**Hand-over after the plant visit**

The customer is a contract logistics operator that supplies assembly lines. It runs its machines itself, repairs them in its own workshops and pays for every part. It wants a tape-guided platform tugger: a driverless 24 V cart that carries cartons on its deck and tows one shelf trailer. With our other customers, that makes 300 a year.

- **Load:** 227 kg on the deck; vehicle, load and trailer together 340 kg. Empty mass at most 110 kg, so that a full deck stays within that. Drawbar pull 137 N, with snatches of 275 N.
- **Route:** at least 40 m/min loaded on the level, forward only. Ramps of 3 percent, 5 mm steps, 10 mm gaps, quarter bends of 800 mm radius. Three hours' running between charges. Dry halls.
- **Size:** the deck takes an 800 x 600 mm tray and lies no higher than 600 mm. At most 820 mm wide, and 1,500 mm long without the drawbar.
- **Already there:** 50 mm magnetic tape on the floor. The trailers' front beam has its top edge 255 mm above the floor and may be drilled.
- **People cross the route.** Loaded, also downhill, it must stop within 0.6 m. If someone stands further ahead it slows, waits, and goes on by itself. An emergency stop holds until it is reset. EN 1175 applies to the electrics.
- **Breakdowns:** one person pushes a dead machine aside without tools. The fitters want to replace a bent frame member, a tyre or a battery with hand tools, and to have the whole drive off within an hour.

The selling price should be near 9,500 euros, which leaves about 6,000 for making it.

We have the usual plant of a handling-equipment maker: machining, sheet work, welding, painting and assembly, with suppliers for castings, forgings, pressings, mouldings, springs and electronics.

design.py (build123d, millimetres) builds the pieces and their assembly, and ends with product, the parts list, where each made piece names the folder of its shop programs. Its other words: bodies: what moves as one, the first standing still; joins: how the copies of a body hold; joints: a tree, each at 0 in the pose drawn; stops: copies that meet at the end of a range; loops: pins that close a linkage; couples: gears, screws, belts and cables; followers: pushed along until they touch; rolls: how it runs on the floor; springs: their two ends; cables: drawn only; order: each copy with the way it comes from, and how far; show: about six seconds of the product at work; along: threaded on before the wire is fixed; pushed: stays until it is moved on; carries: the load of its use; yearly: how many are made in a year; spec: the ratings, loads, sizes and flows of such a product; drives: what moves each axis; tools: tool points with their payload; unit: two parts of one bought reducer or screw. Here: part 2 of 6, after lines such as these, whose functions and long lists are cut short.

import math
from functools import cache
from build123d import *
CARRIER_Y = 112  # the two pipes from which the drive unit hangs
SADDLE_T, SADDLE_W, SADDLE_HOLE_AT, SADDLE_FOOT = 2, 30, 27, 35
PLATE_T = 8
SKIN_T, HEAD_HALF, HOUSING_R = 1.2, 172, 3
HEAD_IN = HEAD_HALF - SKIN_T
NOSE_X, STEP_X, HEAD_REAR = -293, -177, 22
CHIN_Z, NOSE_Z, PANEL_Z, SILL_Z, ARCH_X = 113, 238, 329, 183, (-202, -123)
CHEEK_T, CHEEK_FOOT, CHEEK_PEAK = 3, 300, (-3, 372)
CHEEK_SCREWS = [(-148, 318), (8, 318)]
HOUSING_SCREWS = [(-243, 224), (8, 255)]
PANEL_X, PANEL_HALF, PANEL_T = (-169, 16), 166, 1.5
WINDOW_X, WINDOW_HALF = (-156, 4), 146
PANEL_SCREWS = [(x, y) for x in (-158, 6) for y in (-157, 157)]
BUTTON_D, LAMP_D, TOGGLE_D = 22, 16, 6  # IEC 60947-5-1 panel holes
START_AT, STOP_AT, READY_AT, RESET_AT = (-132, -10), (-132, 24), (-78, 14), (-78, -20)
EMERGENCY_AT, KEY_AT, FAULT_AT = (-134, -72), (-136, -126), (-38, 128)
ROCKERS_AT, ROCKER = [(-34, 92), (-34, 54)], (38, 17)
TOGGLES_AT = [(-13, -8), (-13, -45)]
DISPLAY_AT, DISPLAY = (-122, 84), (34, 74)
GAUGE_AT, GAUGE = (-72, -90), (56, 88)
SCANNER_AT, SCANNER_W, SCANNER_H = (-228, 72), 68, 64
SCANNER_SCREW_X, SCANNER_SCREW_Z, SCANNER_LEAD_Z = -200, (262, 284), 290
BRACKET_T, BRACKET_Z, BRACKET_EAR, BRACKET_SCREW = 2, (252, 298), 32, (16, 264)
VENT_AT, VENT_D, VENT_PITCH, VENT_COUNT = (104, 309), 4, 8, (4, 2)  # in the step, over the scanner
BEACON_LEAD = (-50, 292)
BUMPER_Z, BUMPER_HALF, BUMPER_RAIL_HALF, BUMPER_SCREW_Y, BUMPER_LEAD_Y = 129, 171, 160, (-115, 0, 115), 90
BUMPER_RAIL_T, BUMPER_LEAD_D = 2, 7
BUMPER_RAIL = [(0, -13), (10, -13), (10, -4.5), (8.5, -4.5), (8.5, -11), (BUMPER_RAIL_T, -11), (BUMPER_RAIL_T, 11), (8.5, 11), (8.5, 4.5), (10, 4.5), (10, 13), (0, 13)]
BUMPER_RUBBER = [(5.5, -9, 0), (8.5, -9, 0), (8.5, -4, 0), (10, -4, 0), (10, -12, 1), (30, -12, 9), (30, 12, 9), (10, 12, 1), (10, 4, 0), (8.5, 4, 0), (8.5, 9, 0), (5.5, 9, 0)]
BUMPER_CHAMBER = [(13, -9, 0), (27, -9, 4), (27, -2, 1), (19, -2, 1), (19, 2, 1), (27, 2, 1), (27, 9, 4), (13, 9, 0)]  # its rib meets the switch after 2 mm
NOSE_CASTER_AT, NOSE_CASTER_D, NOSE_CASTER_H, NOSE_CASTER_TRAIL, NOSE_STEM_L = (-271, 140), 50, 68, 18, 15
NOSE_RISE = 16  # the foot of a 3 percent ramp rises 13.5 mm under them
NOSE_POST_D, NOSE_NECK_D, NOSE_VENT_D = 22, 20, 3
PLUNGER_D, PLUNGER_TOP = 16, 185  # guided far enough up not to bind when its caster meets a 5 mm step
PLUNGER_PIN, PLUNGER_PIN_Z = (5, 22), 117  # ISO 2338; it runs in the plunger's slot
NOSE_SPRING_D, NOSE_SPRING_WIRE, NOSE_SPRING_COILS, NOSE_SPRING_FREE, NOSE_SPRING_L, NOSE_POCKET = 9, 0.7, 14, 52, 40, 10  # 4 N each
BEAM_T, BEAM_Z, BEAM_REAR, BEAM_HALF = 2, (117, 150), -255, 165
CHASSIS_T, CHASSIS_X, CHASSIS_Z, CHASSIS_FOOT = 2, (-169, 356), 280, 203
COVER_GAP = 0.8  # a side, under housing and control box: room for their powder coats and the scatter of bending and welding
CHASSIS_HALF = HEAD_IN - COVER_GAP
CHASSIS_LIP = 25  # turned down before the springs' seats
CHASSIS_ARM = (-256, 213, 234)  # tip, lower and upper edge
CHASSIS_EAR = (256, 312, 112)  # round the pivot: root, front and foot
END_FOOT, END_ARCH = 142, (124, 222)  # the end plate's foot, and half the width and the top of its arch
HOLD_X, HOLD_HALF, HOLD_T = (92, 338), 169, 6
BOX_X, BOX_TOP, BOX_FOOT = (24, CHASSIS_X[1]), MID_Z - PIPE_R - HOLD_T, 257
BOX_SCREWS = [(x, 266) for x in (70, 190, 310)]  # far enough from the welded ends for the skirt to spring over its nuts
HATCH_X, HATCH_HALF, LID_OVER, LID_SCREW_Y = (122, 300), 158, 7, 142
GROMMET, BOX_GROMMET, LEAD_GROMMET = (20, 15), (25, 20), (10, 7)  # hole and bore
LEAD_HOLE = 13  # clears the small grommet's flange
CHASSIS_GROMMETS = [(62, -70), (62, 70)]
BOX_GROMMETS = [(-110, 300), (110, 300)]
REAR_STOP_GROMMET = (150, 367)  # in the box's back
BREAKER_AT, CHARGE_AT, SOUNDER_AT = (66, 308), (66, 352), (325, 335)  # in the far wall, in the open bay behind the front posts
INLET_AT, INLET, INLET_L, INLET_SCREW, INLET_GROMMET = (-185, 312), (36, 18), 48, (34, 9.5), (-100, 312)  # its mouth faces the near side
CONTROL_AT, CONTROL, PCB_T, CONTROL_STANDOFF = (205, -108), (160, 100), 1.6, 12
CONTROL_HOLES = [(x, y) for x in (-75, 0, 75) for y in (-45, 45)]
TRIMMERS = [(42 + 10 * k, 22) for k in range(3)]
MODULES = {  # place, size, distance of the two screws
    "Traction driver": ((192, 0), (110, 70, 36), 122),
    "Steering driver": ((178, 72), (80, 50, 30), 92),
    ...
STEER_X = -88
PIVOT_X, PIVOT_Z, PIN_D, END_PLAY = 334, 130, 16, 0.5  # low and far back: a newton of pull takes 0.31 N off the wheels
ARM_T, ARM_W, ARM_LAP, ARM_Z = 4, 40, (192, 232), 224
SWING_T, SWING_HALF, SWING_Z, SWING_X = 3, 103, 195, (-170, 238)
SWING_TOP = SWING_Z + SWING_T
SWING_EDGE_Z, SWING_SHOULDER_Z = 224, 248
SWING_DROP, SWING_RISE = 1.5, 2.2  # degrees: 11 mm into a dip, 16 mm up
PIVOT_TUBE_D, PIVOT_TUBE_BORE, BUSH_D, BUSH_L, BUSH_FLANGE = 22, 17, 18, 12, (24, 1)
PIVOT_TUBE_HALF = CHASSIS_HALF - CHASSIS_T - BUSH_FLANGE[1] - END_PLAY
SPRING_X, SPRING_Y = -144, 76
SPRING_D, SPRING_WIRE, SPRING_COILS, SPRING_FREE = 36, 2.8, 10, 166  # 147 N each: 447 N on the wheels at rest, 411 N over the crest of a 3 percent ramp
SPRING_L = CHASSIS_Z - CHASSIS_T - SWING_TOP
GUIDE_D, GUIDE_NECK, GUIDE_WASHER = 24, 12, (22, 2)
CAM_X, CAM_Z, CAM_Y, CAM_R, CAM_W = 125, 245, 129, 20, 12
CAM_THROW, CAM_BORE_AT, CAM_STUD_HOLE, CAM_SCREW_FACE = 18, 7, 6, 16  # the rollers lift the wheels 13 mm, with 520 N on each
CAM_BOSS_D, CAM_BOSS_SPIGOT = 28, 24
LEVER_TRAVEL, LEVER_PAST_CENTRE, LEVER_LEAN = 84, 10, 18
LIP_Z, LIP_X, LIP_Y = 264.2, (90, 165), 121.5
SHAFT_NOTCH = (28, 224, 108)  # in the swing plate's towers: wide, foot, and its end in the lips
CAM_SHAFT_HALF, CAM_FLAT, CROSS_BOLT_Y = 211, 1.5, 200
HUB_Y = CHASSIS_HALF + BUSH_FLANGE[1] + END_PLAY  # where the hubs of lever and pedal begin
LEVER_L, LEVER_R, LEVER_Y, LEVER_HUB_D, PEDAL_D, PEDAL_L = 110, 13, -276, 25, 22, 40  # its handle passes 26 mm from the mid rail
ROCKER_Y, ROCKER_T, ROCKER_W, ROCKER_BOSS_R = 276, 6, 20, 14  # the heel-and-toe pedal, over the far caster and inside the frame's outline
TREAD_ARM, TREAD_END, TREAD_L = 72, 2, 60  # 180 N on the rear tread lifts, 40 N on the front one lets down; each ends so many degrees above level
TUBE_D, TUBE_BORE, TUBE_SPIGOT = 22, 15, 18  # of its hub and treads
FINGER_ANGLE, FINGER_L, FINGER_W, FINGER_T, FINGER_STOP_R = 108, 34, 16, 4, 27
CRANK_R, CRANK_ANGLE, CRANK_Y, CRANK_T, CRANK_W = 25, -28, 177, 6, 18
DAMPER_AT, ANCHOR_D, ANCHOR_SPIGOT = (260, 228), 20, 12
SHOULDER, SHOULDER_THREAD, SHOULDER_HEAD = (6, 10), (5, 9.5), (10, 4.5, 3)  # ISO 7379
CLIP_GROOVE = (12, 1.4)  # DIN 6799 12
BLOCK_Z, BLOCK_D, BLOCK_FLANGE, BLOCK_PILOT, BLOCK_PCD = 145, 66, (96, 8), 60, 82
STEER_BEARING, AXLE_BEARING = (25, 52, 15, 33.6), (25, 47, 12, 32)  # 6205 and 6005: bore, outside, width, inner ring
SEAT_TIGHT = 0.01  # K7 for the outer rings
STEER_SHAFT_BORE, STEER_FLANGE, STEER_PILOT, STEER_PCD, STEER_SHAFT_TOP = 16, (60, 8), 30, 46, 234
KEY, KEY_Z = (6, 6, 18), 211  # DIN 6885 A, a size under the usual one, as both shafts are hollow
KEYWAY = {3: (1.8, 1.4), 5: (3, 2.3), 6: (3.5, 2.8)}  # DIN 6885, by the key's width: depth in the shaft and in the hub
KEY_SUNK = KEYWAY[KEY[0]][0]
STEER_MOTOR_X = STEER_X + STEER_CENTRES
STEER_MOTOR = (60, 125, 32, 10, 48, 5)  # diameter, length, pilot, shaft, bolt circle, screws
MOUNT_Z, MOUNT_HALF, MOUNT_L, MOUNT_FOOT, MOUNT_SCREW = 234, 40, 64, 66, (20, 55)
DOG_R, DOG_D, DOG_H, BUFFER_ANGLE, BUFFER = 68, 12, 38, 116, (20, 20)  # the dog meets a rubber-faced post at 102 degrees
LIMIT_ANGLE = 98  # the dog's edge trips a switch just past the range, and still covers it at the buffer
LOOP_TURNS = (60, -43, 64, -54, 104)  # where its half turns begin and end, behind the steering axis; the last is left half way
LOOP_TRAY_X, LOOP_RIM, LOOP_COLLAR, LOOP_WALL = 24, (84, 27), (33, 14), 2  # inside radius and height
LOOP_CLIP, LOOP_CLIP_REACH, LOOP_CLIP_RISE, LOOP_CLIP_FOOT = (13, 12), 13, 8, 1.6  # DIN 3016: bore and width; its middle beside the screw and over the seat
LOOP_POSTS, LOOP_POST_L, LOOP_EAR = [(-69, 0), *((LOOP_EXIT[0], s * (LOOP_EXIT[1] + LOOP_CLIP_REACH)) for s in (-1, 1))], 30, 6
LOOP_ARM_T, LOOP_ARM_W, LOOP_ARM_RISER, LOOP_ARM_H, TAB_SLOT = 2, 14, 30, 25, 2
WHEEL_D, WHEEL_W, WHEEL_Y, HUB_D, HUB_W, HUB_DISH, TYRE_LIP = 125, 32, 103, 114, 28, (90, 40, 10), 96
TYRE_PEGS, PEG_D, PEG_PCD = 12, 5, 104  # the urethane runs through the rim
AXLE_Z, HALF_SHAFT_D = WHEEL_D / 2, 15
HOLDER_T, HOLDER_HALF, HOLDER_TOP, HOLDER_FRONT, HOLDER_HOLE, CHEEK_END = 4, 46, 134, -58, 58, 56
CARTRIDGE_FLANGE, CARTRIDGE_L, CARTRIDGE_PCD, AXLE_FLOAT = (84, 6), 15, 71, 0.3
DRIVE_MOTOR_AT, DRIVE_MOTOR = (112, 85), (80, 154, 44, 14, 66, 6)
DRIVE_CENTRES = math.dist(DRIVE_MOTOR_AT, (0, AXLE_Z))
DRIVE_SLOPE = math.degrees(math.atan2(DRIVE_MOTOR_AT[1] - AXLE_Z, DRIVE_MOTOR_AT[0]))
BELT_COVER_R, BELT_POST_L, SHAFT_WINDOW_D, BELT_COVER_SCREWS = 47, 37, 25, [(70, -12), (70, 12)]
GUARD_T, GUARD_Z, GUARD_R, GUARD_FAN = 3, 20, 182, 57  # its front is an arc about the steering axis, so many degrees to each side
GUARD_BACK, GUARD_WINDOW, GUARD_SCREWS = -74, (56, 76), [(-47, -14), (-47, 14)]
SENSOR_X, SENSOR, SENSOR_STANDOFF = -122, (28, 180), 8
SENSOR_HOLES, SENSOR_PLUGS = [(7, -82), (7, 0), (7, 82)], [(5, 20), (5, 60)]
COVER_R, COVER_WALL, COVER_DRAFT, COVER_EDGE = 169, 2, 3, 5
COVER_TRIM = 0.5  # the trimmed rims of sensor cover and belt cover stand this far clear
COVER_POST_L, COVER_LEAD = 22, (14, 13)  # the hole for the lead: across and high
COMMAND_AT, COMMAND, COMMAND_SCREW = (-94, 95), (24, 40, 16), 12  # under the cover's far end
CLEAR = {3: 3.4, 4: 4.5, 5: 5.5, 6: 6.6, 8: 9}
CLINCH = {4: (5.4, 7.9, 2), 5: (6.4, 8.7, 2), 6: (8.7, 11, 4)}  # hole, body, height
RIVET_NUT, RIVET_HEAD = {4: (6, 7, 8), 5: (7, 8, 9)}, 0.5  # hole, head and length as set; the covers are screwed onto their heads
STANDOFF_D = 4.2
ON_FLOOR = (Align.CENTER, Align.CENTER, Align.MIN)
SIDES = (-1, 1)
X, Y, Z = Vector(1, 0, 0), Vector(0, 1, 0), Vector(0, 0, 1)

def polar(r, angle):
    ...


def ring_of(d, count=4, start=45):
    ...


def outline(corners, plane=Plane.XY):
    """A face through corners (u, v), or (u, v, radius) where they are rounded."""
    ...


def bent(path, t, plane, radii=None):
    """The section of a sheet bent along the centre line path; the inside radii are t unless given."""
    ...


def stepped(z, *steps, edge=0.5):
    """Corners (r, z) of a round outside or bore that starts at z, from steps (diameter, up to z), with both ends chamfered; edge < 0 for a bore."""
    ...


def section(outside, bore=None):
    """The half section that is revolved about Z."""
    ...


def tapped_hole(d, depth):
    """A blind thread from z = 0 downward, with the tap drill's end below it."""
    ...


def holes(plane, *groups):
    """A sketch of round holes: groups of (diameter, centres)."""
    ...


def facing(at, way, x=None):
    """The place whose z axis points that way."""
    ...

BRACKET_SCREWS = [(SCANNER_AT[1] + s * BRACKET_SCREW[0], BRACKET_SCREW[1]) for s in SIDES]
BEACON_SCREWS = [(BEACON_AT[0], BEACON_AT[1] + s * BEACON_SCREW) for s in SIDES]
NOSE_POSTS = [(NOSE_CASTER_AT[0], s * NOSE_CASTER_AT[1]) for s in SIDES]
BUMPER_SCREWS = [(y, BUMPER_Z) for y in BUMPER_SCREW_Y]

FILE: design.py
@cache
def make_housing_top():
    """Front, nose, step and panel frame, in the vehicle's coordinates; welded between the sides and ground flush."""
    half = SKIN_T / 2
    path = [(NOSE_X + half, CHIN_Z), (NOSE_X + half, NOSE_Z - half), (STEP_X + half, NOSE_Z - half), (STEP_X + half, PANEL_Z - half), (HEAD_REAR, PANEL_Z - half)]
    window = [(x, y, 8) for x, y in ((WINDOW_X[0], -WINDOW_HALF), (WINDOW_X[1], -WINDOW_HALF), (WINDOW_X[1], WINDOW_HALF), (WINDOW_X[0], WINDOW_HALF))]
    with BuildPart() as top:
        extrude(bent(path, SKIN_T, Plane.XZ, [HOUSING_R] * 3), HEAD_IN, both=True)
        extrude(holes(Plane.YZ.offset(NOSE_X), (CLEAR[4], BUMPER_SCREWS), (LEAD_HOLE, [(BUMPER_LEAD_Y, BUMPER_Z)])), SKIN_T, mode=Mode.SUBTRACT)
        extrude(outline(window, Plane.XY.offset(PANEL_Z)), -SKIN_T, mode=Mode.SUBTRACT)
        extrude(holes(Plane.XY, (CLINCH[4][0], PANEL_SCREWS), (CLEAR[8], NOSE_POSTS)), PANEL_Z, mode=Mode.SUBTRACT)
        extrude(holes(Plane.YZ.offset(STEP_X), (CLINCH[4][0], BRACKET_SCREWS), (CLEAR[4], BEACON_SCREWS), (LEAD_HOLE, [(SCANNER_AT[1], SCANNER_LEAD_Z), BEACON_LEAD])), SKIN_T, mode=Mode.SUBTRACT)
        with BuildSketch(Plane.YZ.offset(STEP_X)), Locations(VENT_AT), GridLocations(VENT_PITCH, VENT_PITCH, *VENT_COUNT):
            Circle(VENT_D / 2)
        extrude(amount=SKIN_T, mode=Mode.SUBTRACT)
    return top.part


@cache
def make_cheek():
    """Guards the switches; drawn flat, x along the vehicle and y upward."""
    with BuildPart() as cheek:
        extrude(outline([(STEP_X, CHEEK_FOOT, 2), (HEAD_REAR, CHEEK_FOOT, 2), (HEAD_REAR, PANEL_Z, 4), (*CHEEK_PEAK, 4), (STEP_X, PANEL_Z + 3, 4)]), CHEEK_T)
        extrude(holes(Plane.XY, (CLEAR[4], CHEEK_SCREWS)), CHEEK_T, mode=Mode.SUBTRACT)
    return cheek.part


@cache
def make_panel():
    with BuildPart() as panel:
        with BuildSketch():
            with Locations((sum(PANEL_X) / 2, 0)):
                RectangleRounded(PANEL_X[1] - PANEL_X[0], 2 * PANEL_HALF, 3)
            for size, centres in ((DISPLAY, [DISPLAY_AT]), (GAUGE, [GAUGE_AT]), (ROCKER, ROCKERS_AT)):
                with Locations(*centres):
                    Rectangle(size[0] + 0.2, size[1] + 0.2, mode=Mode.SUBTRACT)
        extrude(amount=PANEL_T)
        buttons = [START_AT, STOP_AT, READY_AT, RESET_AT, EMERGENCY_AT, KEY_AT]
        extrude(holes(Plane.XY, (BUTTON_D + 0.3, buttons), (LAMP_D + 0.2, [FAULT_AT]), (TOGGLE_D + 0.3, TOGGLES_AT), (CLEAR[4], PANEL_SCREWS)), PANEL_T, mode=Mode.SUBTRACT)
    return panel.part


@cache
def make_scanner_bracket():
    """Its back lies on x = 0 and its ears hold the scanner's sides."""
    side, back = (SCANNER_W + BRACKET_T) / 2, -BRACKET_T / 2
    with BuildPart() as bracket:
        extrude(bent([(-BRACKET_EAR, -side), (back, -side), (back, side), (-BRACKET_EAR, side)], BRACKET_T, Plane.XY.offset(BRACKET_Z[0])), BRACKET_Z[1] - BRACKET_Z[0])
        fillet(bracket.edges().filter_by(Axis.Y).group_by(Axis.X)[0], 4)
        extrude(holes(Plane.XZ, (CLEAR[4], [(SCANNER_SCREW_X - STEP_X, z) for z in SCANNER_SCREW_Z])), SCANNER_W, both=True, mode=Mode.SUBTRACT)
        extrude(holes(Plane.YZ, (CLEAR[4], [(y - SCANNER_AT[1], z) for y, z in BRACKET_SCREWS]), (LEAD_GROMMET[0], [(0, SCANNER_LEAD_Z)])), -BRACKET_T, mode=Mode.SUBTRACT)
    return bracket.part


@cache
def make_bumper_rail():
    """Along Z; x is the distance before the housing."""
    with BuildPart() as rail:
        extrude(outline(BUMPER_RAIL), BUMPER_RAIL_HALF, both=True)
        extrude(holes(Plane.YZ, (CLEAR[4], [(0, y) for y in BUMPER_SCREW_Y]), (LEAD_GROMMET[0], [(0, BUMPER_LEAD_Y)])), 3, mode=Mode.SUBTRACT)
    return rail.part


@cache
def make_bumper_rubber():
    with BuildPart() as rubber:
        extrude(outline(BUMPER_RUBBER), BUMPER_HALF, both=True)
        extrude(outline(BUMPER_CHAMBER), BUMPER_HALF, both=True, mode=Mode.SUBTRACT)
        extrude(holes(Plane.YZ, (BUMPER_LEAD_D, [(0, BUMPER_LEAD_Y)])), 15, mode=Mode.SUBTRACT)
    return rubber.part


@cache
def make_nose_beam():
    """Backs the bumper and carries the nose casters' posts."""
    back, top = NOSE_X + SKIN_T + BEAM_T / 2, BEAM_Z[1] - BEAM_T / 2
    with BuildPart() as beam:
        extrude(bent([(back, BEAM_Z[0]), (back, top), (BEAM_REAR, top)], BEAM_T, Plane.XZ), BEAM_HALF, both=True)
        extrude(holes(Plane.XY, (NOSE_NECK_D + 0.4, NOSE_POSTS)), BEAM_Z[1], mode=Mode.SUBTRACT)
        extrude(holes(Plane.YZ.offset(NOSE_X + SKIN_T), (CLINCH[4][0], BUMPER_SCREWS), (LEAD_HOLE, [(BUMPER_LEAD_Y, BUMPER_Z)])), BEAM_T, mode=Mode.SUBTRACT)
    return beam.part


NOSE_VENT_Z = PLUNGER_TOP + NOSE_RISE
NOSE_BORE_END = NOSE_VENT_Z + NOSE_VENT_D
NOSE_SPRING_Z = NOSE_BORE_END + 0.3 * (PLUNGER_D - NOSE_SPRING_D) - NOSE_SPRING_L  # its lower end


@cache
def make_nose_post():
    """Reamed from below for the plunger, and vented above it; the spring seats in the bore's point."""
    foot, top = NOSE_CASTER_H + NOSE_RISE, NOSE_Z - SKIN_T
    bore = [(PLUNGER_D / 2 + 0.5, foot), (PLUNGER_D / 2, foot + 0.5), (PLUNGER_D / 2, NOSE_BORE_END), (0, NOSE_BORE_END + 0.3 * PLUNGER_D), (0, top)]
    with BuildPart() as post:
        revolve(section(stepped(foot, (NOSE_POST_D, BEAM_Z[1] - BEAM_T), (NOSE_NECK_D, top)), bore), Axis.Z)
        with Locations((0, 0, top)):
            add(tapped_hole(8, 18), mode=Mode.SUBTRACT)
        extrude(holes(Plane.YZ, (PLUNGER_PIN[0], [(0, PLUNGER_PIN_Z)]), (NOSE_VENT_D, [(0, NOSE_VENT_Z)])), NOSE_POST_D, both=True, mode=Mode.SUBTRACT)
    return post.part


PLUNGER_SLOT = PLUNGER_PIN[0] + 0.2, PLUNGER_PIN_Z - NOSE_RISE - 1, PLUNGER_PIN_Z - 0.1  # wide, and the centres of its ends


@cache
def make_nose_plunger():
    """Runs greased in its post. The caster is screwed into its foot, and the spring stands in a pocket in its top."""
    wide, low, high = PLUNGER_SLOT
    point = NOSE_SPRING_Z - 0.3 * NOSE_SPRING_D
    pocket = [(0, NOSE_CASTER_H), (0, point), (NOSE_POCKET / 2, point + 0.3 * NOSE_POCKET), (NOSE_POCKET / 2, PLUNGER_TOP - 0.5), (NOSE_POCKET / 2 + 0.5, PLUNGER_TOP)]
    with BuildPart() as plunger:
        revolve(section(stepped(NOSE_CASTER_H, (PLUNGER_D - 0.1, PLUNGER_TOP)), pocket), Axis.Z)
        with Locations(facing((0, 0, NOSE_CASTER_H), -Z)):
            add(tapped_hole(10, NOSE_STEM_L + 1), mode=Mode.SUBTRACT)
        with BuildSketch(Plane.YZ):
            SlotCenterPoint((0, (low + high) / 2), (0, high), wide)
        extrude(amount=PLUNGER_D, both=True, mode=Mode.SUBTRACT)
    return plunger.part


@cache
def make_nose_spring():
    with BuildPart() as spring:
        revolve(section(stepped(0, (NOSE_SPRING_D, NOSE_SPRING_L), edge=0), stepped(0, (NOSE_SPRING_D - 2 * NOSE_SPRING_WIRE, NOSE_SPRING_L), edge=0)), Axis.Z)
    return spring.part


# ================================================================ chassis and control box
def about_cam(r, angle):
    """(x, z) at that distance from the cam shaft, turned from upright toward the rear."""
    up, back = polar(r, angle)
    return CAM_X + back, CAM_Z + up


STOP_ANGLE = math.degrees(math.asin((FINGER_W / 2 + 5) / FINGER_STOP_R))
LEVER_STOPS = [about_cam(FINGER_STOP_R, a) for a in (FINGER_ANGLE - STOP_ANGLE, FINGER_ANGLE + LEVER_TRAVEL + STOP_ANGLE)]
SPRINGS_AT = [(SPRING_X, s * SPRING_Y) for s in SIDES]
MODULE_SCREWS = [(x + s * apart / 2, y) for (x, y), _, apart in MODULES.values() for s in SIDES]
CONTROL_SCREWS = [(CONTROL_AT[0] + x, CONTROL_AT[1] + y) for x, y in CONTROL_HOLES]
INLET_SCREWS = [(INLET_AT[0] + INLET_SCREW[0], INLET_AT[1] + s * INLET_SCREW[1]) for s in SIDES]


@cache
def make_chassis():
    """A channel with its flanges and its front edge down, and two ears for the pivot; in the vehicle's coordinates."""
    side, top, relief = CHASSIS_HALF - CHASSIS_T / 2, CHASSIS_Z - CHASSIS_T / 2, 3 * CHASSIS_T
    (front, rear), (tip, arm_low, arm_high), (root, ear, foot) = CHASSIS_X, CHASSIS_ARM, CHASSIS_EAR
    profile = [(front, CHASSIS_Z + 1), (front, arm_high, 4), (tip, arm_high, 4), (tip, arm_low, 4), (-150, CHASSIS_FOOT, 20), (root, CHASSIS_FOOT, 30), (ear, foot, 20), (rear, foot, 12), (rear, CHASSIS_Z + 1)]
    with BuildPart() as chassis:
        extrude(bent([(-side, foot), (-side, top), (side, top), (side, foot)], CHASSIS_T, Plane.YZ.offset(tip)), rear - tip)
        extrude(outline(profile, Plane.XZ), HEAD_HALF, both=True, mode=Mode.INTERSECT)
        with Locations((front, 0, CHASSIS_Z)):
            Box(2 * relief, 2 * HEAD_HALF, 2 * relief, mode=Mode.SUBTRACT)
        lip = front + CHASSIS_T / 2
        extrude(bent([(lip, CHASSIS_Z - CHASSIS_LIP), (lip, top), (front + 2 * relief, top)], CHASSIS_T, Plane.XZ), CHASSIS_HALF - relief, both=True)
        with BuildSketch(Plane.XY.offset(CHASSIS_Z)):
            with Locations((-60, 0)):
                RectangleRounded(110, 190, 20)  # reach to the steering nut, and room under the switches
        extrude(amount=-CHASSIS_T, mode=Mode.SUBTRACT)
        extrude(holes(Plane.XY.offset(CHASSIS_Z), (STEER_MOTOR[0] + 18, [(STEER_MOTOR_X, 0)]), (CLEAR[6], SPRINGS_AT), (GROMMET[0], CHASSIS_GROMMETS), (CLINCH[4][0], MODULE_SCREWS), (STANDOFF_D, CONTROL_SCREWS)), -CHASSIS_T, mode=Mode.SUBTRACT)
        extrude(holes(Plane.XZ, (PIN_D, [(PIVOT_X, PIVOT_Z)]), (CAM_BOSS_SPIGOT + 0.2, [(CAM_X, CAM_Z)]), (RIVET_NUT[4][0], HOUSING_SCREWS), (RIVET_NUT[5][0], BOX_SCREWS)), HEAD_HALF, both=True, mode=Mode.SUBTRACT)
        extrude(holes(Plane.XZ, (CLINCH[6][0], LEVER_STOPS)), HEAD_HALF, mode=Mode.SUBTRACT)
        extrude(holes(Plane.XZ, (ANCHOR_SPIGOT + 0.2, [DAMPER_AT])), -HEAD_HALF, mode=Mode.SUBTRACT)
    return chassis.part


@cache
def make_chassis_end():
    """Braces the pivot's ears and closes the chassis toward the batteries; if a crash shifts the unit, its legs meet the tray pipe. Drawn flat, y upward."""
    half, top, (arch, crown) = CHASSIS_HALF - CHASSIS_T, CHASSIS_Z - CHASSIS_T, END_ARCH
    side = [(half, top, 2 * CHASSIS_T), (half, END_FOOT, 2), (arch + 14, END_FOOT, 4), (arch - 14, crown, 20)]
    with BuildPart() as end:
        extrude(outline([(-y, z, r) for y, z, r in side] + side[::-1]), CHASSIS_T)
    return end.part


@cache
def make_cam_boss():
    """Houses a bush of the cam shaft over its whole length; z = 0 is the chassis' outer face."""
    with BuildPart() as boss:
        revolve(section(stepped(-BUSH_L, (CAM_BOSS_D, -CHASSIS_T), (CAM_BOSS_SPIGOT, 0), edge=0.3), stepped(-BUSH_L, (BUSH_D, 0), edge=-0.5)), Axis.Z)
    return boss.part


def box_end_outline():
    top = BOX_TOP - SKIN_T
    return outline([(-HEAD_IN, CHASSIS_Z + COVER_GAP), (HEAD_IN, CHASSIS_Z + COVER_GAP), (HEAD_IN, top, SKIN_T), (-HEAD_IN, top, SKIN_T)])


@cache
def make_box_front():
    """Welded to the box's top and both its sides, which it braces against the steering's side force; drawn flat, y upward."""
    with BuildPart() as front:
        extrude(box_end_outline(), SKIN_T)
        extrude(holes(Plane.XY, (BOX_GROMMET[0], BOX_GROMMETS)), SKIN_T, mode=Mode.SUBTRACT)
    return front.part


@cache
def make_box_back():
    """Welded in like the front; it carries the battery inlet."""
    with BuildPart() as back:
        extrude(box_end_outline(), SKIN_T)
        extrude(holes(Plane.XY, (BOX_GROMMET[0], [INLET_GROMMET, REAR_STOP_GROMMET]), (CLINCH[4][0], INLET_SCREWS)), SKIN_T, mode=Mode.SUBTRACT)
        with BuildSketch(), Locations((35, 335)), GridLocations(14, 0, 14, 1):
            SlotOverall(50, 5, rotation=90)  # vents
        extrude(amount=SKIN_T, mode=Mode.SUBTRACT)
    return back.part


@cache
def make_control_box():
    """Top and sides of an open-bottomed box over the controls; the unit hangs from the cart by two bars across its top, with a hatch between them."""
    half, (front, rear) = SKIN_T / 2, BOX_X
    side, top = HEAD_HALF - half, BOX_TOP - half
    with BuildPart() as box:
        extrude(bent([(-side, BOX_FOOT), (-side, top), (side, top), (side, BOX_FOOT)], SKIN_T, Plane.YZ.offset(front)), rear - front)
        extrude(holes(Plane.XZ, (CLEAR[5], BOX_SCREWS), (38, [(CAM_X, CAM_Z)])), HEAD_HALF, both=True, mode=Mode.SUBTRACT)
        extrude(holes(Plane.XZ, (BUTTON_D + 0.3, [BREAKER_AT, CHARGE_AT, SOUNDER_AT])), -HEAD_HALF, mode=Mode.SUBTRACT)
        extrude(holes(Plane.XY.offset(BOX_TOP), (CLEAR[8], HOLD_SCREWS), (CLINCH[4][0], LID_SCREWS)), -SKIN_T, mode=Mode.SUBTRACT)
        with BuildSketch(Plane.XY.offset(BOX_TOP)), Locations((sum(HATCH_X) / 2, 0)):
            RectangleRounded(HATCH_X[1] - HATCH_X[0], 2 * HATCH_HALF, 4)
        extrude(amount=-SKIN_T, mode=Mode.SUBTRACT)
    return box.part


HOLDS_AT = [(x, s * CARRIER_Y) for x in HOLD_X for s in SIDES]
HOLD_SCREWS = [(x, y + k * SADDLE_HOLE_AT) for x, y in HOLDS_AT for k in SIDES]
LID_SCREWS = [(x + k * LID_OVER, s * LID_SCREW_Y) for x, k in zip(HATCH_X, SIDES) for s in SIDES]


@cache
def make_hold_bar():
    """Leads the saddles' load to the box's side walls."""
    with BuildPart() as bar:
        with BuildSketch():
            RectangleRounded(SADDLE_W, 2 * HOLD_HALF, 4)
            with Locations(*[(0, y) for x, y in HOLD_SCREWS if x == HOLD_X[0]]):
                Circle(3, mode=Mode.SUBTRACT)
        extrude(amount=HOLD_T)
    return bar.part


@cache
def make_box_lid():
    """Slides out sideways under the carrier pipes; board, drivers, relay and contactor come out through its hatch."""
    with BuildPart() as lid:
        with BuildSketch():
            with Locations((sum(HATCH_X) / 2, 0)):
                RectangleRounded(HATCH_X[1] - HATCH_X[0] + 4 * LID_OVER, 2 * (HATCH_HALF + LID_OVER), 4)
            with Locations(*LID_SCREWS):
                Circle(CLEAR[4] / 2, mode=Mode.SUBTRACT)
            with Locations(CONTROL_AT), Locations(*TRIMMERS):
                Circle(3, mode=Mode.SUBTRACT)  # for a trimming tool
        extrude(amount=SKIN_T)
    return lid.part


@cache
def make_control_board():
    with BuildPart() as board:
        with BuildSketch():
            Rectangle(*CONTROL)
            with Locations(*CONTROL_HOLES):
                Circle(1.6, mode=Mode.SUBTRACT)
        extrude(amount=PCB_T)
    return board.part


# ================================================================ suspension and lift
BLOCK_SCREWS = [(STEER_X + x, y) for x, y in ring_of(BLOCK_PCD)]
MOUNT_SCREWS = [(STEER_MOTOR_X + k * MOUNT_SCREW[0], s * MOUNT_SCREW[1]) for k in SIDES for s in SIDES]
BUFFERS_AT = [(STEER_X + polar(DOG_R, s * BUFFER_ANGLE)[0], polar(DOG_R, s * BUFFER_ANGLE)[1]) for s in SIDES]
LOOP_POSTS_AT = [(STEER_X + x, y) for x, y in LOOP_POSTS]
LIMITS_AT = [(STEER_X + polar(DOG_R, s * LIMIT_ANGLE)[0], polar(DOG_R, s * LIMIT_ANGLE)[1]) for s in SIDES]


def swung(x, z, angle):
    """The height at x of the swing plate's face that rests at z, when the plate is raised by that angle."""
    return round(PIVOT_Z + (z - PIVOT_Z) / math.cos(math.radians(angle)) + (PIVOT_X - x) * math.tan(math.radians(angle)), 1)


GUIDE_STOPS = swung(SPRING_X - GUIDE_WASHER[0] / 2, SWING_Z, -SWING_DROP), swung(SPRING_X - GUIDE_D / 2, SWING_TOP, SWING_RISE)


@cache
def make_swing_plate():
    """A channel with its flanges up; two of their towers end in lips, under which the cams' rollers lift it."""
    half, (front, rear), (notch_w, notch_foot, notch_end) = SWING_T / 2, SWING_X, SHAFT_NOTCH
    side, floor, lip = SWING_HALF - half, SWING_Z + half, LIP_Z + half
    shoulder, tower = SWING_SHOULDER_Z, LIP_X
    profile = [(front, SWING_Z - 1), (rear, SWING_Z - 1), (rear, shoulder, 15), (tower[1], shoulder, 4), (tower[1], CHASSIS_Z), (tower[0], CHASSIS_Z), (tower[0], shoulder, 4), (STEER_X, SWING_EDGE_Z, 30), (front, SWING_EDGE_Z, 8)]
    with BuildPart() as plate:
        extrude(bent([(-LIP_Y, lip), (-side, lip), (-side, floor), (side, floor), (side, lip), (LIP_Y, lip)], SWING_T, Plane.YZ.offset(front)), rear - front)
        extrude(outline(profile, Plane.XZ), LIP_Y + 1, both=True, mode=Mode.INTERSECT)
        with BuildSketch(Plane.XZ), Locations((CAM_X, CHASSIS_Z)):
            RectangleRounded(notch_w, 2 * (CHASSIS_Z - notch_foot), 10)
        extrude(amount=notch_end, both=True, mode=Mode.SUBTRACT)
        with BuildSketch(Plane.XY.offset(SWING_Z)):
            with Locations(*SPRINGS_AT):
                SlotOverall(GUIDE_NECK + 7, GUIDE_NECK + 1)
            with Locations(*MOUNT_SCREWS):
                SlotCenterToCenter(5, CLEAR[5])
            with Locations((165, 0)):
                RectangleRounded(100, 150, 20)
            with Locations((0, 0)):
                RectangleRounded(60, 130, 20)
        extrude(amount=SWING_T, mode=Mode.SUBTRACT)
        extrude(holes(Plane.XY.offset(SWING_Z), (BLOCK_PILOT + 0.3, [(STEER_X, 0)]), (CLEAR[6], BLOCK_SCREWS + BUFFERS_AT), (12.4, LIMITS_AT), (4, LOOP_POSTS_AT)), SWING_T, mode=Mode.SUBTRACT)
    return plate.part


@cache
def make_pivot_arm():
    """Laps a flange of the swing plate and reaches down to the pivot; drawn flat, x along the vehicle and y upward."""
    root, knee = ((x, ARM_Z) for x in ARM_LAP)
    with BuildPart() as arm:
        with BuildSketch():
            for start, end in ((root, knee), (knee, (PIVOT_X, PIVOT_Z))):
                SlotCenterPoint((Vector(start) + Vector(end)) / 2, end, ARM_W)
            with Locations((PIVOT_X, PIVOT_Z)):
                Circle(PIVOT_TUBE_D / 2 + 0.1, mode=Mode.SUBTRACT)
        extrude(amount=ARM_T)
    return arm.part


@cache
def make_pivot_tube():
    end = PIVOT_TUBE_HALF
    with BuildPart() as tube:
        revolve(section(stepped(-end, (PIVOT_TUBE_D, end), edge=0), stepped(-end, (BUSH_D, BUSH_L + 2 - end), (PIVOT_TUBE_BORE, end - BUSH_L - 2), (BUSH_D, end), edge=-0.5)), Axis.Z)
    return tube.part


def grooved(at):
    """The steps of a retaining clip's groove that starts at that z."""
    return (PIN_D - 0.05, at), (CLIP_GROOVE[0], at + CLIP_GROOVE[1])


@cache
def make_pivot_pin():
    end = CHASSIS_HALF + 6
    with BuildPart() as pin:
        revolve(section(stepped(-end, *grooved(-CHASSIS_HALF - END_PLAY - CLIP_GROOVE[1]), *grooved(CHASSIS_HALF + END_PLAY), (PIN_D - 0.05, end), edge=1)), Axis.Z)
    return pin.part


@cache
def make_guide_pin():
    """Guides a spring; its shoulder and the washer on its foot end the wheels' travel."""
    foot, shoulder = GUIDE_STOPS
    top = CHASSIS_Z - CHASSIS_T
    with BuildPart() as pin:
        revolve(section(stepped(foot, (GUIDE_NECK, shoulder), (GUIDE_D, top))), Axis.Z)
        with Locations((0, 0, top), facing((0, 0, foot), -Z)):
            add(tapped_hole(6, 14), mode=Mode.SUBTRACT)
    return pin.part


@cache
def make_wheel_spring():
    with BuildPart() as spring:
        revolve(section(stepped(0, (SPRING_D, SPRING_L), edge=0), stepped(0, (SPRING_D - 2 * SPRING_WIRE, SPRING_L), edge=0)), Axis.Z)
    return spring.part


@cache
def make_cam_shaft():
    """Along Z, which lies across the vehicle; the flats for the cams' screws and the hubs' cross holes face X."""
    with BuildPart() as shaft:
        revolve(section(stepped(-CAM_SHAFT_HALF, (PIN_D - 0.05, CAM_SHAFT_HALF), edge=1)), Axis.Z)
        with Locations(*[(PIN_D / 2 - CAM_FLAT, 0, s * CAM_Y) for s in SIDES]):
            Box(5, PIN_D, 10, align=(Align.MIN, Align.CENTER, Align.CENTER), mode=Mode.SUBTRACT)
        extrude(holes(Plane.YZ, (6.1, [(0, s * CROSS_BOLT_Y) for s in SIDES])), PIN_D, both=True, mode=Mode.SUBTRACT)
    return shaft.part


@cache
def make_cam():
    """A crank disc about Z: the bore lies toward -Y and the roller's stud toward +Y; the set screw enters a flat on +X."""
    with BuildPart() as cam:
        revolve(section(stepped(-CAM_W / 2, (2 * CAM_R, CAM_W / 2))), Axis.Z)
        extrude(holes(Plane.XY, (PIN_D, [(0, -CAM_BORE_AT)]), (CAM_STUD_HOLE, [(0, CAM_THROW - CAM_BORE_AT)])), CAM_W, both=True, mode=Mode.SUBTRACT)
        split(bisect_by=Plane.YZ.offset(CAM_SCREW_FACE), keep=Keep.BOTTOM)
        extrude(holes(Plane.YZ, (6, [(-CAM_BORE_AT, 0)])), CAM_R, mode=Mode.SUBTRACT)
    return cam.part


LEVER_HUB_L, ROCKER_HUB_L, LEVER_SOCKET = -LEVER_Y - HUB_Y, ROCKER_Y - HUB_Y, 42


@cache
def make_lever_hub():
    """z = 0 is the end that slips over the cam shaft."""
    with BuildPart() as hub:
        socket = [(PIN_D / 2 + 0.5, 0), (PIN_D / 2, 0.5), (PIN_D / 2, LEVER_SOCKET), (0, LEVER_SOCKET + 0.3 * PIN_D), (0, LEVER_HUB_L + PLATE_T)]
        revolve(section(stepped(0, (LEVER_HUB_D, LEVER_HUB_L), (14, LEVER_HUB_L + PLATE_T)), socket), Axis.Z)
        extrude(holes(Plane.YZ, (6.1, [(0, CROSS_BOLT_Y - HUB_Y)])), LEVER_HUB_D, both=True, mode=Mode.SUBTRACT)
    return hub.part


@cache
def make_lever_arm():
    with BuildPart() as arm:
        with BuildSketch():
            with Locations((LEVER_L / 2, 0)):
                SlotCenterToCenter(LEVER_L, 2 * LEVER_R)
            with Locations((0, 0), (LEVER_L, 0)):
                Circle(7.15, mode=Mode.SUBTRACT)
        extrude(amount=PLATE_T)
    return arm.part


@cache
def make_pedal():
    with BuildPart() as pedal:
        revolve(section(stepped(-PLATE_T, (14, 0), (PEDAL_D, PEDAL_L), edge=1)), Axis.Z)
    return pedal.part


@cache
def make_rocker_hub():
    """A tube over the inner far rail; z = 0 is the end that slips over the cam shaft."""
    end = ROCKER_HUB_L + ROCKER_T
    with BuildPart() as hub:
        revolve(section(stepped(0, (TUBE_D, ROCKER_HUB_L), (TUBE_SPIGOT, end)), [(PIN_D / 2 + 0.5, 0), (PIN_D / 2, 0.5), (PIN_D / 2, LEVER_SOCKET), (TUBE_BORE / 2, LEVER_SOCKET), (TUBE_BORE / 2, end)]), Axis.Z)
        extrude(holes(Plane.YZ, (6.1, [(0, CROSS_BOLT_Y - HUB_Y)])), TUBE_D, both=True, mode=Mode.SUBTRACT)
    return hub.part


TREADS_AT = [polar(TREAD_ARM, -TREAD_END - LEVER_TRAVEL), polar(TREAD_ARM, 180 + TREAD_END)]


@cache
def make_pedal_rocker():
    """Drawn flat, x toward the rear and y downward: the lifting tread stands up, and the releasing one lies toward the front."""
    with BuildPart() as rocker:
        with BuildSketch():
            for end in TREADS_AT:
                SlotCenterPoint(Vector(end) / 2, end, ROCKER_W)
            with Locations((0, 0), *TREADS_AT):
                Circle(ROCKER_BOSS_R)
                Circle(TUBE_SPIGOT / 2 + 0.15, mode=Mode.SUBTRACT)
        extrude(amount=ROCKER_T)
    return rocker.part


@cache
def make_tread():
    with BuildPart() as tread:
        revolve(section(stepped(-ROCKER_T, (TUBE_SPIGOT, 0), (TUBE_D, TREAD_L), edge=1), stepped(-ROCKER_T, (TUBE_BORE, TREAD_L), edge=0)), Axis.Z)
    return tread.part


@cache
def make_damper_crank():
    """A lug, welded onto the rocker's hub; its eye lies on +X."""
    with BuildPart() as crank:
        with BuildSketch():
            with Locations((CRANK_R / 2, 0)):
                SlotCenterToCenter(CRANK_R, CRANK_W)
            Circle(TUBE_D / 2, mode=Mode.SUBTRACT)
        extrude(amount=CRANK_T)
        extrude(holes(Plane.XY, (SHOULDER_THREAD[0], [(CRANK_R, 0)])), CRANK_T, mode=Mode.SUBTRACT)
    return crank.part


EYE_SEAT_Y = CRANK_Y + CRANK_T


@cache
def make_damper_anchor():
    """Welded into the chassis; z = 0 is that one's outer face."""
    top = EYE_SEAT_Y - CHASSIS_HALF
    with BuildPart() as anchor:
        revolve(section(stepped(-CHASSIS_T, (ANCHOR_SPIGOT, 0), (ANCHOR_D, top)), stepped(-CHASSIS_T, (SHOULDER_THREAD[0], top), edge=0)), Axis.Z)
    return anchor.part


@cache
def make_stop_finger():
    with BuildPart() as finger:
        extrude(outline([(0, -FINGER_W / 2), (FINGER_L, -FINGER_W / 2, 2), (FINGER_L, FINGER_W / 2, 2), (0, FINGER_W / 2)]), FINGER_T)
        Cylinder(LEVER_HUB_D / 2 + FINGER_T, FINGER_T, align=ON_FLOOR)
        Cylinder(LEVER_HUB_D / 2 + 0.15, FINGER_T, align=ON_FLOOR, mode=Mode.SUBTRACT)
    return finger.part


# ================================================================ steering and axle; z is the height above the floor
@cache
def make_steering_block():
    seat, wide = STEER_BEARING[1] - SEAT_TIGHT, STEER_BEARING[2]
    with BuildPart() as block:
        outside = stepped(BLOCK_Z, (BLOCK_D, SWING_Z - BLOCK_FLANGE[1]), (BLOCK_FLANGE[0], SWING_Z), (BLOCK_PILOT, SWING_TOP))
        revolve(section(outside, stepped(BLOCK_Z, (seat, BLOCK_Z + wide), (STEER_BEARING[1] - 6, SWING_TOP - wide), (seat, SWING_TOP), edge=-0.5)), Axis.Z)
        extrude(holes(Plane.XY, (6, ring_of(BLOCK_PCD))), SWING_TOP, mode=Mode.SUBTRACT)
    return block.part


@cache
def make_bearing_spacer():
    length = SWING_TOP - BLOCK_Z - 2 * STEER_BEARING[2]
    with BuildPart() as spacer:
        revolve(section(stepped(0, (31, length), edge=0.3), stepped(0, (STEER_BEARING[0] + 0.2, length), edge=-0.3)), Axis.Z)
    return spacer.part

@cache
def make_steering_shaft():
    """Hollow for the leads; its top carries M25 x 1.5 for a KM5 nut, and a slot for the tab of the loop's arm."""
    foot = HOLDER_TOP - HOLDER_T + 0.5
    outside = stepped(foot, (STEER_PILOT, HOLDER_TOP), (STEER_FLANGE[0], HOLDER_TOP + STEER_FLANGE[1]), (31, BLOCK_Z), (STEER_BEARING[0], STEER_SHAFT_TOP), edge=1)
    with BuildPart() as shaft:
        revolve(section(outside, stepped(foot, (STEER_SHAFT_BORE, STEER_SHAFT_TOP), edge=-1)), Axis.Z)
        extrude(holes(Plane.XY, (6, ring_of(STEER_PCD))), BLOCK_Z, mode=Mode.SUBTRACT)
        with BuildSketch(Plane.YZ.offset(STEER_BEARING[0] / 2 - KEY_SUNK)):
            with Locations((0, KEY_Z)):
                SlotOverall(KEY[2], KEY[0], rotation=90)
        extrude(amount=KEY[1], mode=Mode.SUBTRACT)
        with Locations((STEER_BEARING[0] / 2 - TAB_SLOT, 0, KEY_Z)):
            Box(KEY[1], KEY[0], STEER_SHAFT_TOP - KEY_Z, align=(Align.MIN, Align.CENTER, Align.MIN), mode=Mode.SUBTRACT)
    return shaft.part


@cache
def make_motor_mount():
    """A hat over the steering belt, screwed from below through slots in the swing plate that set the tension."""
    half = SWING_T / 2
    side, foot, top = MOUNT_HALF - half, SWING_TOP + half, MOUNT_Z - half
    with BuildPart() as mount:
        extrude(bent([(-MOUNT_FOOT, foot), (-side, foot), (-side, top), (side, top), (side, foot), (MOUNT_FOOT, foot)], SWING_T, Plane.YZ), MOUNT_L / 2, both=True)
        extrude(holes(Plane.XY, (STEER_MOTOR[2] + 0.3, [(0, 0)]), (CLEAR[5], ring_of(STEER_MOTOR[4]))), MOUNT_Z, mode=Mode.SUBTRACT)
        extrude(holes(Plane.XY, (CLINCH[5][0], [(x - STEER_MOTOR_X, y) for x, y in MOUNT_SCREWS])), MOUNT_Z, mode=Mode.SUBTRACT)
    return mount.part


@cache
def make_loop_wall(r, high, arc=360):
    """The tray's collar or its rim."""
    with BuildPart() as wall:
        revolve(outline([(r, 0), (r + LOOP_WALL, 0), (r + LOOP_WALL, high), (r, high)], Plane.XZ), Axis.Z, arc)
    return wall.part


@cache
def make_loop_tray():
    """z = 0 is its underside, on the steering axis. It covers pulley and belt, and the rim that is welded onto it keeps the leads from the wheel springs."""
    (front, _), (rear, side), edge = LOOP_POSTS[0], LOOP_POSTS[2], LOOP_RIM[0] + 2 * LOOP_WALL
    ear = [(LOOP_TRAY_X, edge - 1), (rear - 2 * LOOP_EAR, side + LOOP_EAR, 4), (rear + 2 * LOOP_EAR, side + LOOP_EAR, 4)]
    with BuildPart() as tray:
        with BuildSketch():
            with Locations((LOOP_TRAY_X, 0)):
                Circle(edge)
            SlotCenterPoint((front / 2, 0), (front, 0), 2 * LOOP_EAR + 4)
            add(outline([(x, -y, *r) for x, y, *r in ear] + ear[::-1]))
        extrude(amount=LOOP_WALL)
        extrude(holes(Plane.XY, (2 * LOOP_COLLAR[0], [(0, 0)]), (CLEAR[4], LOOP_POSTS)), LOOP_WALL, mode=Mode.SUBTRACT)
    return tray.part


LOOP_STUD_R = LOOP_TURNS[0] - LOOP_CLIP_REACH


@cache
def make_loop_arm():
    """A tab washer under the steering nut, z = 0, whose tail rises through the tray's collar and carries the turning clip."""
    half, bore, ring = LOOP_ARM_T / 2, STEER_BEARING[0] / 2 + 0.15, 19
    path = [(ring - 3, half), (LOOP_ARM_RISER, half), (LOOP_ARM_RISER, LOOP_ARM_H - half), (LOOP_TURNS[0], LOOP_ARM_H - half)]
    with BuildPart() as arm:
        with BuildSketch():
            Circle(ring)
            Circle(bore, mode=Mode.SUBTRACT)
            with Locations((bore - TAB_SLOT + 0.2, 0)):
                Rectangle(2 * TAB_SLOT, KEY[0] - 0.4, align=(Align.MIN, Align.CENTER))
        extrude(amount=LOOP_ARM_T)
        extrude(bent(path, LOOP_ARM_T, Plane.XZ), LOOP_ARM_W / 2, both=True)
        fillet(arm.edges().filter_by(Axis.Z).group_by(Axis.X)[-1], 3)
        extrude(holes(Plane.XY, (4, [(LOOP_STUD_R, 0)])), LOOP_ARM_H, mode=Mode.SUBTRACT)
    return arm.part


CARTRIDGE_SCREWS = [(x, AXLE_Z + z) for x, z in ring_of(CARTRIDGE_PCD)]
DRIVE_MOTOR_SCREWS = [(DRIVE_MOTOR_AT[0] + x, DRIVE_MOTOR_AT[1] + z) for x, z in ring_of(DRIVE_MOTOR[4])]


AXLE_HOLES = (HOLDER_HOLE + 0.2, [(0, AXLE_Z)]), (4, CARTRIDGE_SCREWS)
BELT_COVER = facing((0, HOLDER_HALF, AXLE_Z), Y) * Rot(0, 0, -DRIVE_SLOPE)
HOLDER_FOOT = AXLE_Z - CARTRIDGE_FLANGE[0] / 2 - 1


@cache
def make_holder_cheek():
    """The near wall beside the differential; drawn flat, x along the vehicle and y upward."""
    top = HOLDER_TOP - HOLDER_T
    with BuildPart() as cheek:
        extrude(outline([(HOLDER_FRONT, top), (HOLDER_FRONT, HOLDER_FOOT, 2), (CHEEK_END, HOLDER_FOOT, 36), (CHEEK_END, top)]), HOLDER_T)
        extrude(holes(Plane.XY, *AXLE_HOLES), HOLDER_T, mode=Mode.SUBTRACT)
    return cheek.part


@cache
def make_wheel_holder():
    """Top and far wall round the differential; the wall runs on to carry the motor, in slots that tension the belt."""
    half, rear = HOLDER_T / 2, DRIVE_MOTOR_AT[0] + 44
    side, top = HOLDER_HALF - half, HOLDER_TOP - half
    profile = [(HOLDER_FRONT, HOLDER_TOP + 1), (HOLDER_FRONT, HOLDER_FOOT, 2), (CHEEK_END - 10, HOLDER_FOOT, 20), (rear, DRIVE_MOTOR_AT[1] - 42, 18), (rear, HOLDER_TOP + 1)]
    with BuildPart() as holder:
        extrude(bent([(-HOLDER_HALF, top), (side, top), (side, HOLDER_FOOT)], HOLDER_T, Plane.YZ.offset(HOLDER_FRONT)), rear - HOLDER_FRONT)
        extrude(outline(profile, Plane.XZ), HOLDER_HALF + 1, both=True, mode=Mode.INTERSECT)
        extrude(outline([(CHEEK_END, -HOLDER_HALF), (rear, 10), (rear, -HOLDER_HALF)]), HOLDER_TOP, mode=Mode.SUBTRACT)
        extrude(holes(Plane.XZ, *AXLE_HOLES), -HOLDER_HALF, mode=Mode.SUBTRACT)
        extrude(holes(Plane(BELT_COVER), (4, BELT_COVER_SCREWS)), -HOLDER_T, mode=Mode.SUBTRACT)
        with BuildSketch(Plane.XZ):
            with Locations(DRIVE_MOTOR_AT):
                SlotCenterToCenter(4, DRIVE_MOTOR[2] + 0.4)
            with Locations(*DRIVE_MOTOR_SCREWS):
                SlotCenterToCenter(4, CLEAR[6])
        extrude(amount=-HOLDER_HALF, mode=Mode.SUBTRACT)
        extrude(holes(Plane.XY.offset(HOLDER_TOP), (STEER_PILOT + 0.2, [(0, 0)]), (CLEAR[6], [*ring_of(STEER_PCD), (DOG_R, 0)]), (4, GUARD_SCREWS)), -HOLDER_T, mode=Mode.SUBTRACT)
    return holder.part


BELT_COVER_H = BELT_POST_L + COVER_WALL


def belt_cover_form(inset):
    """The cover's outside, or inset by its wall its hollow: about the axle at the origin and the motor on +X."""
    with BuildPart() as form:
        with BuildSketch(Plane.XY.offset(COVER_TRIM)), Locations((DRIVE_CENTRES / 2, 0)):
            SlotCenterToCenter(DRIVE_CENTRES, 2 * (BELT_COVER_R - inset))
        extrude(amount=BELT_COVER_H - COVER_TRIM - inset, taper=COVER_DRAFT)
        fillet(form.edges().group_by(Axis.Z)[-1], COVER_EDGE - inset)
    return form.part


@cache
def make_belt_cover():
    """Vacuum-formed; z = 0 lies on the holder's far wall, and it is screwed onto two posts inside the belt."""
    with BuildPart() as cover:
        add(belt_cover_form(0))
        add(belt_cover_form(COVER_WALL), mode=Mode.SUBTRACT)
        extrude(holes(Plane.XY, (CLEAR[4], BELT_COVER_SCREWS), (SHAFT_WINDOW_D, [(0, 0)])), BELT_COVER_H, mode=Mode.SUBTRACT)
    return cover.part


@cache
def make_bearing_cartridge():
    """z = 0 is the inner face of the holder's wall."""
    seat, wide = AXLE_BEARING[1] - SEAT_TIGHT, AXLE_BEARING[2] + AXLE_FLOAT
    with BuildPart() as cartridge:
        outside = stepped(0, (HOLDER_HOLE, HOLDER_T), (CARTRIDGE_FLANGE[0], HOLDER_T + CARTRIDGE_FLANGE[1]), (HOLDER_HOLE - 2, CARTRIDGE_L))
        revolve(section(outside, stepped(0, (seat, wide), (AXLE_BEARING[1] - 6, CARTRIDGE_L), edge=-0.5)), Axis.Z)
        extrude(holes(Plane.XY, (CLEAR[4], ring_of(CARTRIDGE_PCD))), CARTRIDGE_L, mode=Mode.SUBTRACT)
    return cartridge.part


@cache
def make_stop_dog():
    with BuildPart() as dog:
        revolve(section(stepped(0, (DOG_D, DOG_H))), Axis.Z)
        with Locations(facing((0, 0, 0), -Z)):
            add(tapped_hole(6, 16), mode=Mode.SUBTRACT)
    return dog.part


HUB_KEYWAY = (5, HALF_SHAFT_D / 2 + KEYWAY[5][1])  # DIN 6885: width, and depth from the axis


@cache
def make_wheel_hub():
    """z = 0 is the wheel's middle; the dish faces +Z. The rim is blasted and given a bonding primer before the tyre is moulded on."""
    face, (rim, well, deep) = HUB_W / 2, HUB_DISH
    bore = [*stepped(-face, (HALF_SHAFT_D, face - deep), edge=-0.5), (well / 2, face - deep), (rim / 2, face)]
    with BuildPart() as hub:
        revolve(section(stepped(-face, (HUB_D, face)), bore), Axis.Z)
        Box(HUB_KEYWAY[1], HUB_KEYWAY[0], HUB_W, align=(Align.MIN, Align.CENTER, Align.CENTER), mode=Mode.SUBTRACT)
        extrude(holes(Plane.XY, (PEG_D, ring_of(PEG_PCD, TYRE_PEGS))), face, both=True, mode=Mode.SUBTRACT)
    return hub.part


@cache
def make_tyre():
    """Urethane, moulded over the hub's rim and through its holes, where it keys the two lips to the hub; the crown is its draft."""
    side, r, lip = WHEEL_W / 2, WHEEL_D / 2, TYRE_LIP / 2
    rim = stepped(-HUB_W / 2, (HUB_D, HUB_W / 2))
    with BuildPart() as tyre:
        revolve(outline([(lip, -HUB_W / 2), (lip + 0.3, -side), (r - 0.3, -side, 3), (r, 0), (r - 0.3, side, 3), (lip + 0.3, side), (lip, HUB_W / 2), *rim[::-1]], Plane.XZ), Axis.Z)
        extrude(holes(Plane.XY, (PEG_D, ring_of(PEG_PCD, TYRE_PEGS))), HUB_W / 2, both=True)
    return tyre.part


SENSOR_SCREWS = [(SENSOR_X + x, y) for x, y in SENSOR_HOLES]
COMMAND_HOLES = [(0, s * COMMAND_SCREW) for s in SIDES]
COMMAND_SCREWS = [(COMMAND_AT[0] + x, COMMAND_AT[1] + y) for x, y in COMMAND_HOLES]


def fan(r, z=0, inset=0):
    """The plan of the guard or its cover: a sector before the wheels, cut off straight at the back."""
    with BuildSketch(Plane.XY.offset(z)) as plan:
        Circle(r)
        Polygon((0, 0), polar(2 * r, 180 - GUARD_FAN), polar(2 * r, 180 + GUARD_FAN), align=None, mode=Mode.INTERSECT)
        Rectangle(-2 * GUARD_BACK, 2 * r, mode=Mode.SUBTRACT)
        fillet(plan.vertices(), 8)
        if inset:
            offset(amount=-inset)
    return plan.sketch


@cache
def make_sensor_guard():
    """Aluminium, so that the tape's field passes: a low shelf whose rim stands out before the sensor's cover, and a neck up to the holder, whose walls back it in a knock."""
    half = GUARD_T / 2
    shelf, neck, top = GUARD_Z + half, HOLDER_FRONT - GUARD_T - half, HOLDER_TOP + half
    with BuildPart() as guard:
        extrude(fan(GUARD_R, GUARD_Z), GUARD_T)
        extrude(bent([(GUARD_BACK, shelf), (neck, shelf), (neck, top), (GUARD_SCREWS[0][0] + 10, top)], GUARD_T, Plane.XZ), HOLDER_HALF, both=True)
        fillet(guard.edges().filter_by(Axis.Z).group_by(Axis.X)[-1], 5)
        with BuildSketch(Plane.YZ.offset(neck)), Locations((0, (shelf + top) / 2)):
            RectangleRounded(*GUARD_WINDOW, 8)  # for the lead
        extrude(amount=GUARD_T, both=True, mode=Mode.SUBTRACT)
        extrude(holes(Plane.XY.offset(GUARD_Z), (STANDOFF_D, SENSOR_SCREWS), (CLEAR[4], COMMAND_SCREWS)), GUARD_T, mode=Mode.SUBTRACT)
        extrude(holes(Plane.XY.offset(HOLDER_TOP), (CLEAR[4], GUARD_SCREWS)), GUARD_T, mode=Mode.SUBTRACT)
    return guard.part


@cache
def make_sensor_board():
    with BuildPart() as board:
        with BuildSketch():
            Rectangle(*SENSOR)
            with Locations(*SENSOR_HOLES):
                Circle(1.6, mode=Mode.SUBTRACT)
        extrude(amount=PCB_T)
    return board.part


COVER_H = SENSOR_STANDOFF - GUARD_T + PCB_T + COVER_POST_L + COVER_WALL


def sensor_cover_form(inset):
    """The cover's outside, or inset by its wall its hollow, about the steering axis."""
    with BuildPart() as form:
        extrude(fan(COVER_R, COVER_TRIM, inset), COVER_H - COVER_TRIM - inset, taper=COVER_DRAFT)
        fillet(form.edges().group_by(Axis.Z)[-1], COVER_EDGE - inset)
    return form.part


@cache
def make_sensor_cover():
    """A vacuum-formed hood over the shelf, z = 0; it is screwed onto the three posts that hold the board."""
    with BuildPart() as cover:
        add(sensor_cover_form(0))
        add(sensor_cover_form(COVER_WALL), mode=Mode.SUBTRACT)
        extrude(holes(Plane.XY, (CLEAR[3], SENSOR_SCREWS)), COVER_H, mode=Mode.SUBTRACT)
        extrude(holes(Plane.YZ.offset(GUARD_BACK), (COVER_LEAD[0], [(SENSOR_PLUGS[0][1], COVER_LEAD[1])])), -3 * COVER_WALL, mode=Mode.SUBTRACT)
    return cover.part


# ================================================================ bought parts
HEADS = {  # diameter, height, key
    "ISO4762": {4: (7, 4, 3), 5: (8.5, 5, 4), 6: (10, 6, 5)},
    "ISO7380": {4: (7.6, 2.2, 2.5), 5: (9.5, 2.75, 3), 6: (10.5, 3.3, 4), 8: (14, 4.4, 5)},
    "ISO7045": {3: (5.6, 2.4, 1.8)},
    "TAPPING": {2.9: (5.5, 2.4, 1.8)},
    "CAP": {8: (22, 4, 5)},
}
NUTS = {3: (5.5, 2.4), 4: (7, 3.2), 6: (10, 5.2), 8: (13, 6.8), 10: (16, 8.4)}


@cache
def make_screw(kind, d, length):
    head, high, key = HEADS[kind][d]
    crown = [(head / 2, high - 0.5), (head / 2 - 0.5, high)] if kind in ("ISO4762", "CAP") else [(head / 2, 0.4), (0.4 * head, 0.7 * high), (0.66 * key, high)]
    with BuildPart() as screw:
        revolve(section([(d / 2 - 0.5, -length), (d / 2, 0.5 - length), (d / 2, 0), (head / 2, 0), *crown]), Axis.Z)
        with BuildSketch(Plane.XY.offset(high)):
            RegularPolygon(key / 2, 6, major_radius=False)
        extrude(amount=-0.55 * high, mode=Mode.SUBTRACT)
    return screw.part


@cache
def make_rod(d, length):
    with BuildPart() as rod:
        revolve(section(stepped(-length, (d, 0))), Axis.Z)
    return rod.part


@cache
def make_dowel(d, length):
    with BuildPart() as dowel:
        revolve(section(stepped(0, (d, length))), Axis.Z)
    return dowel.part
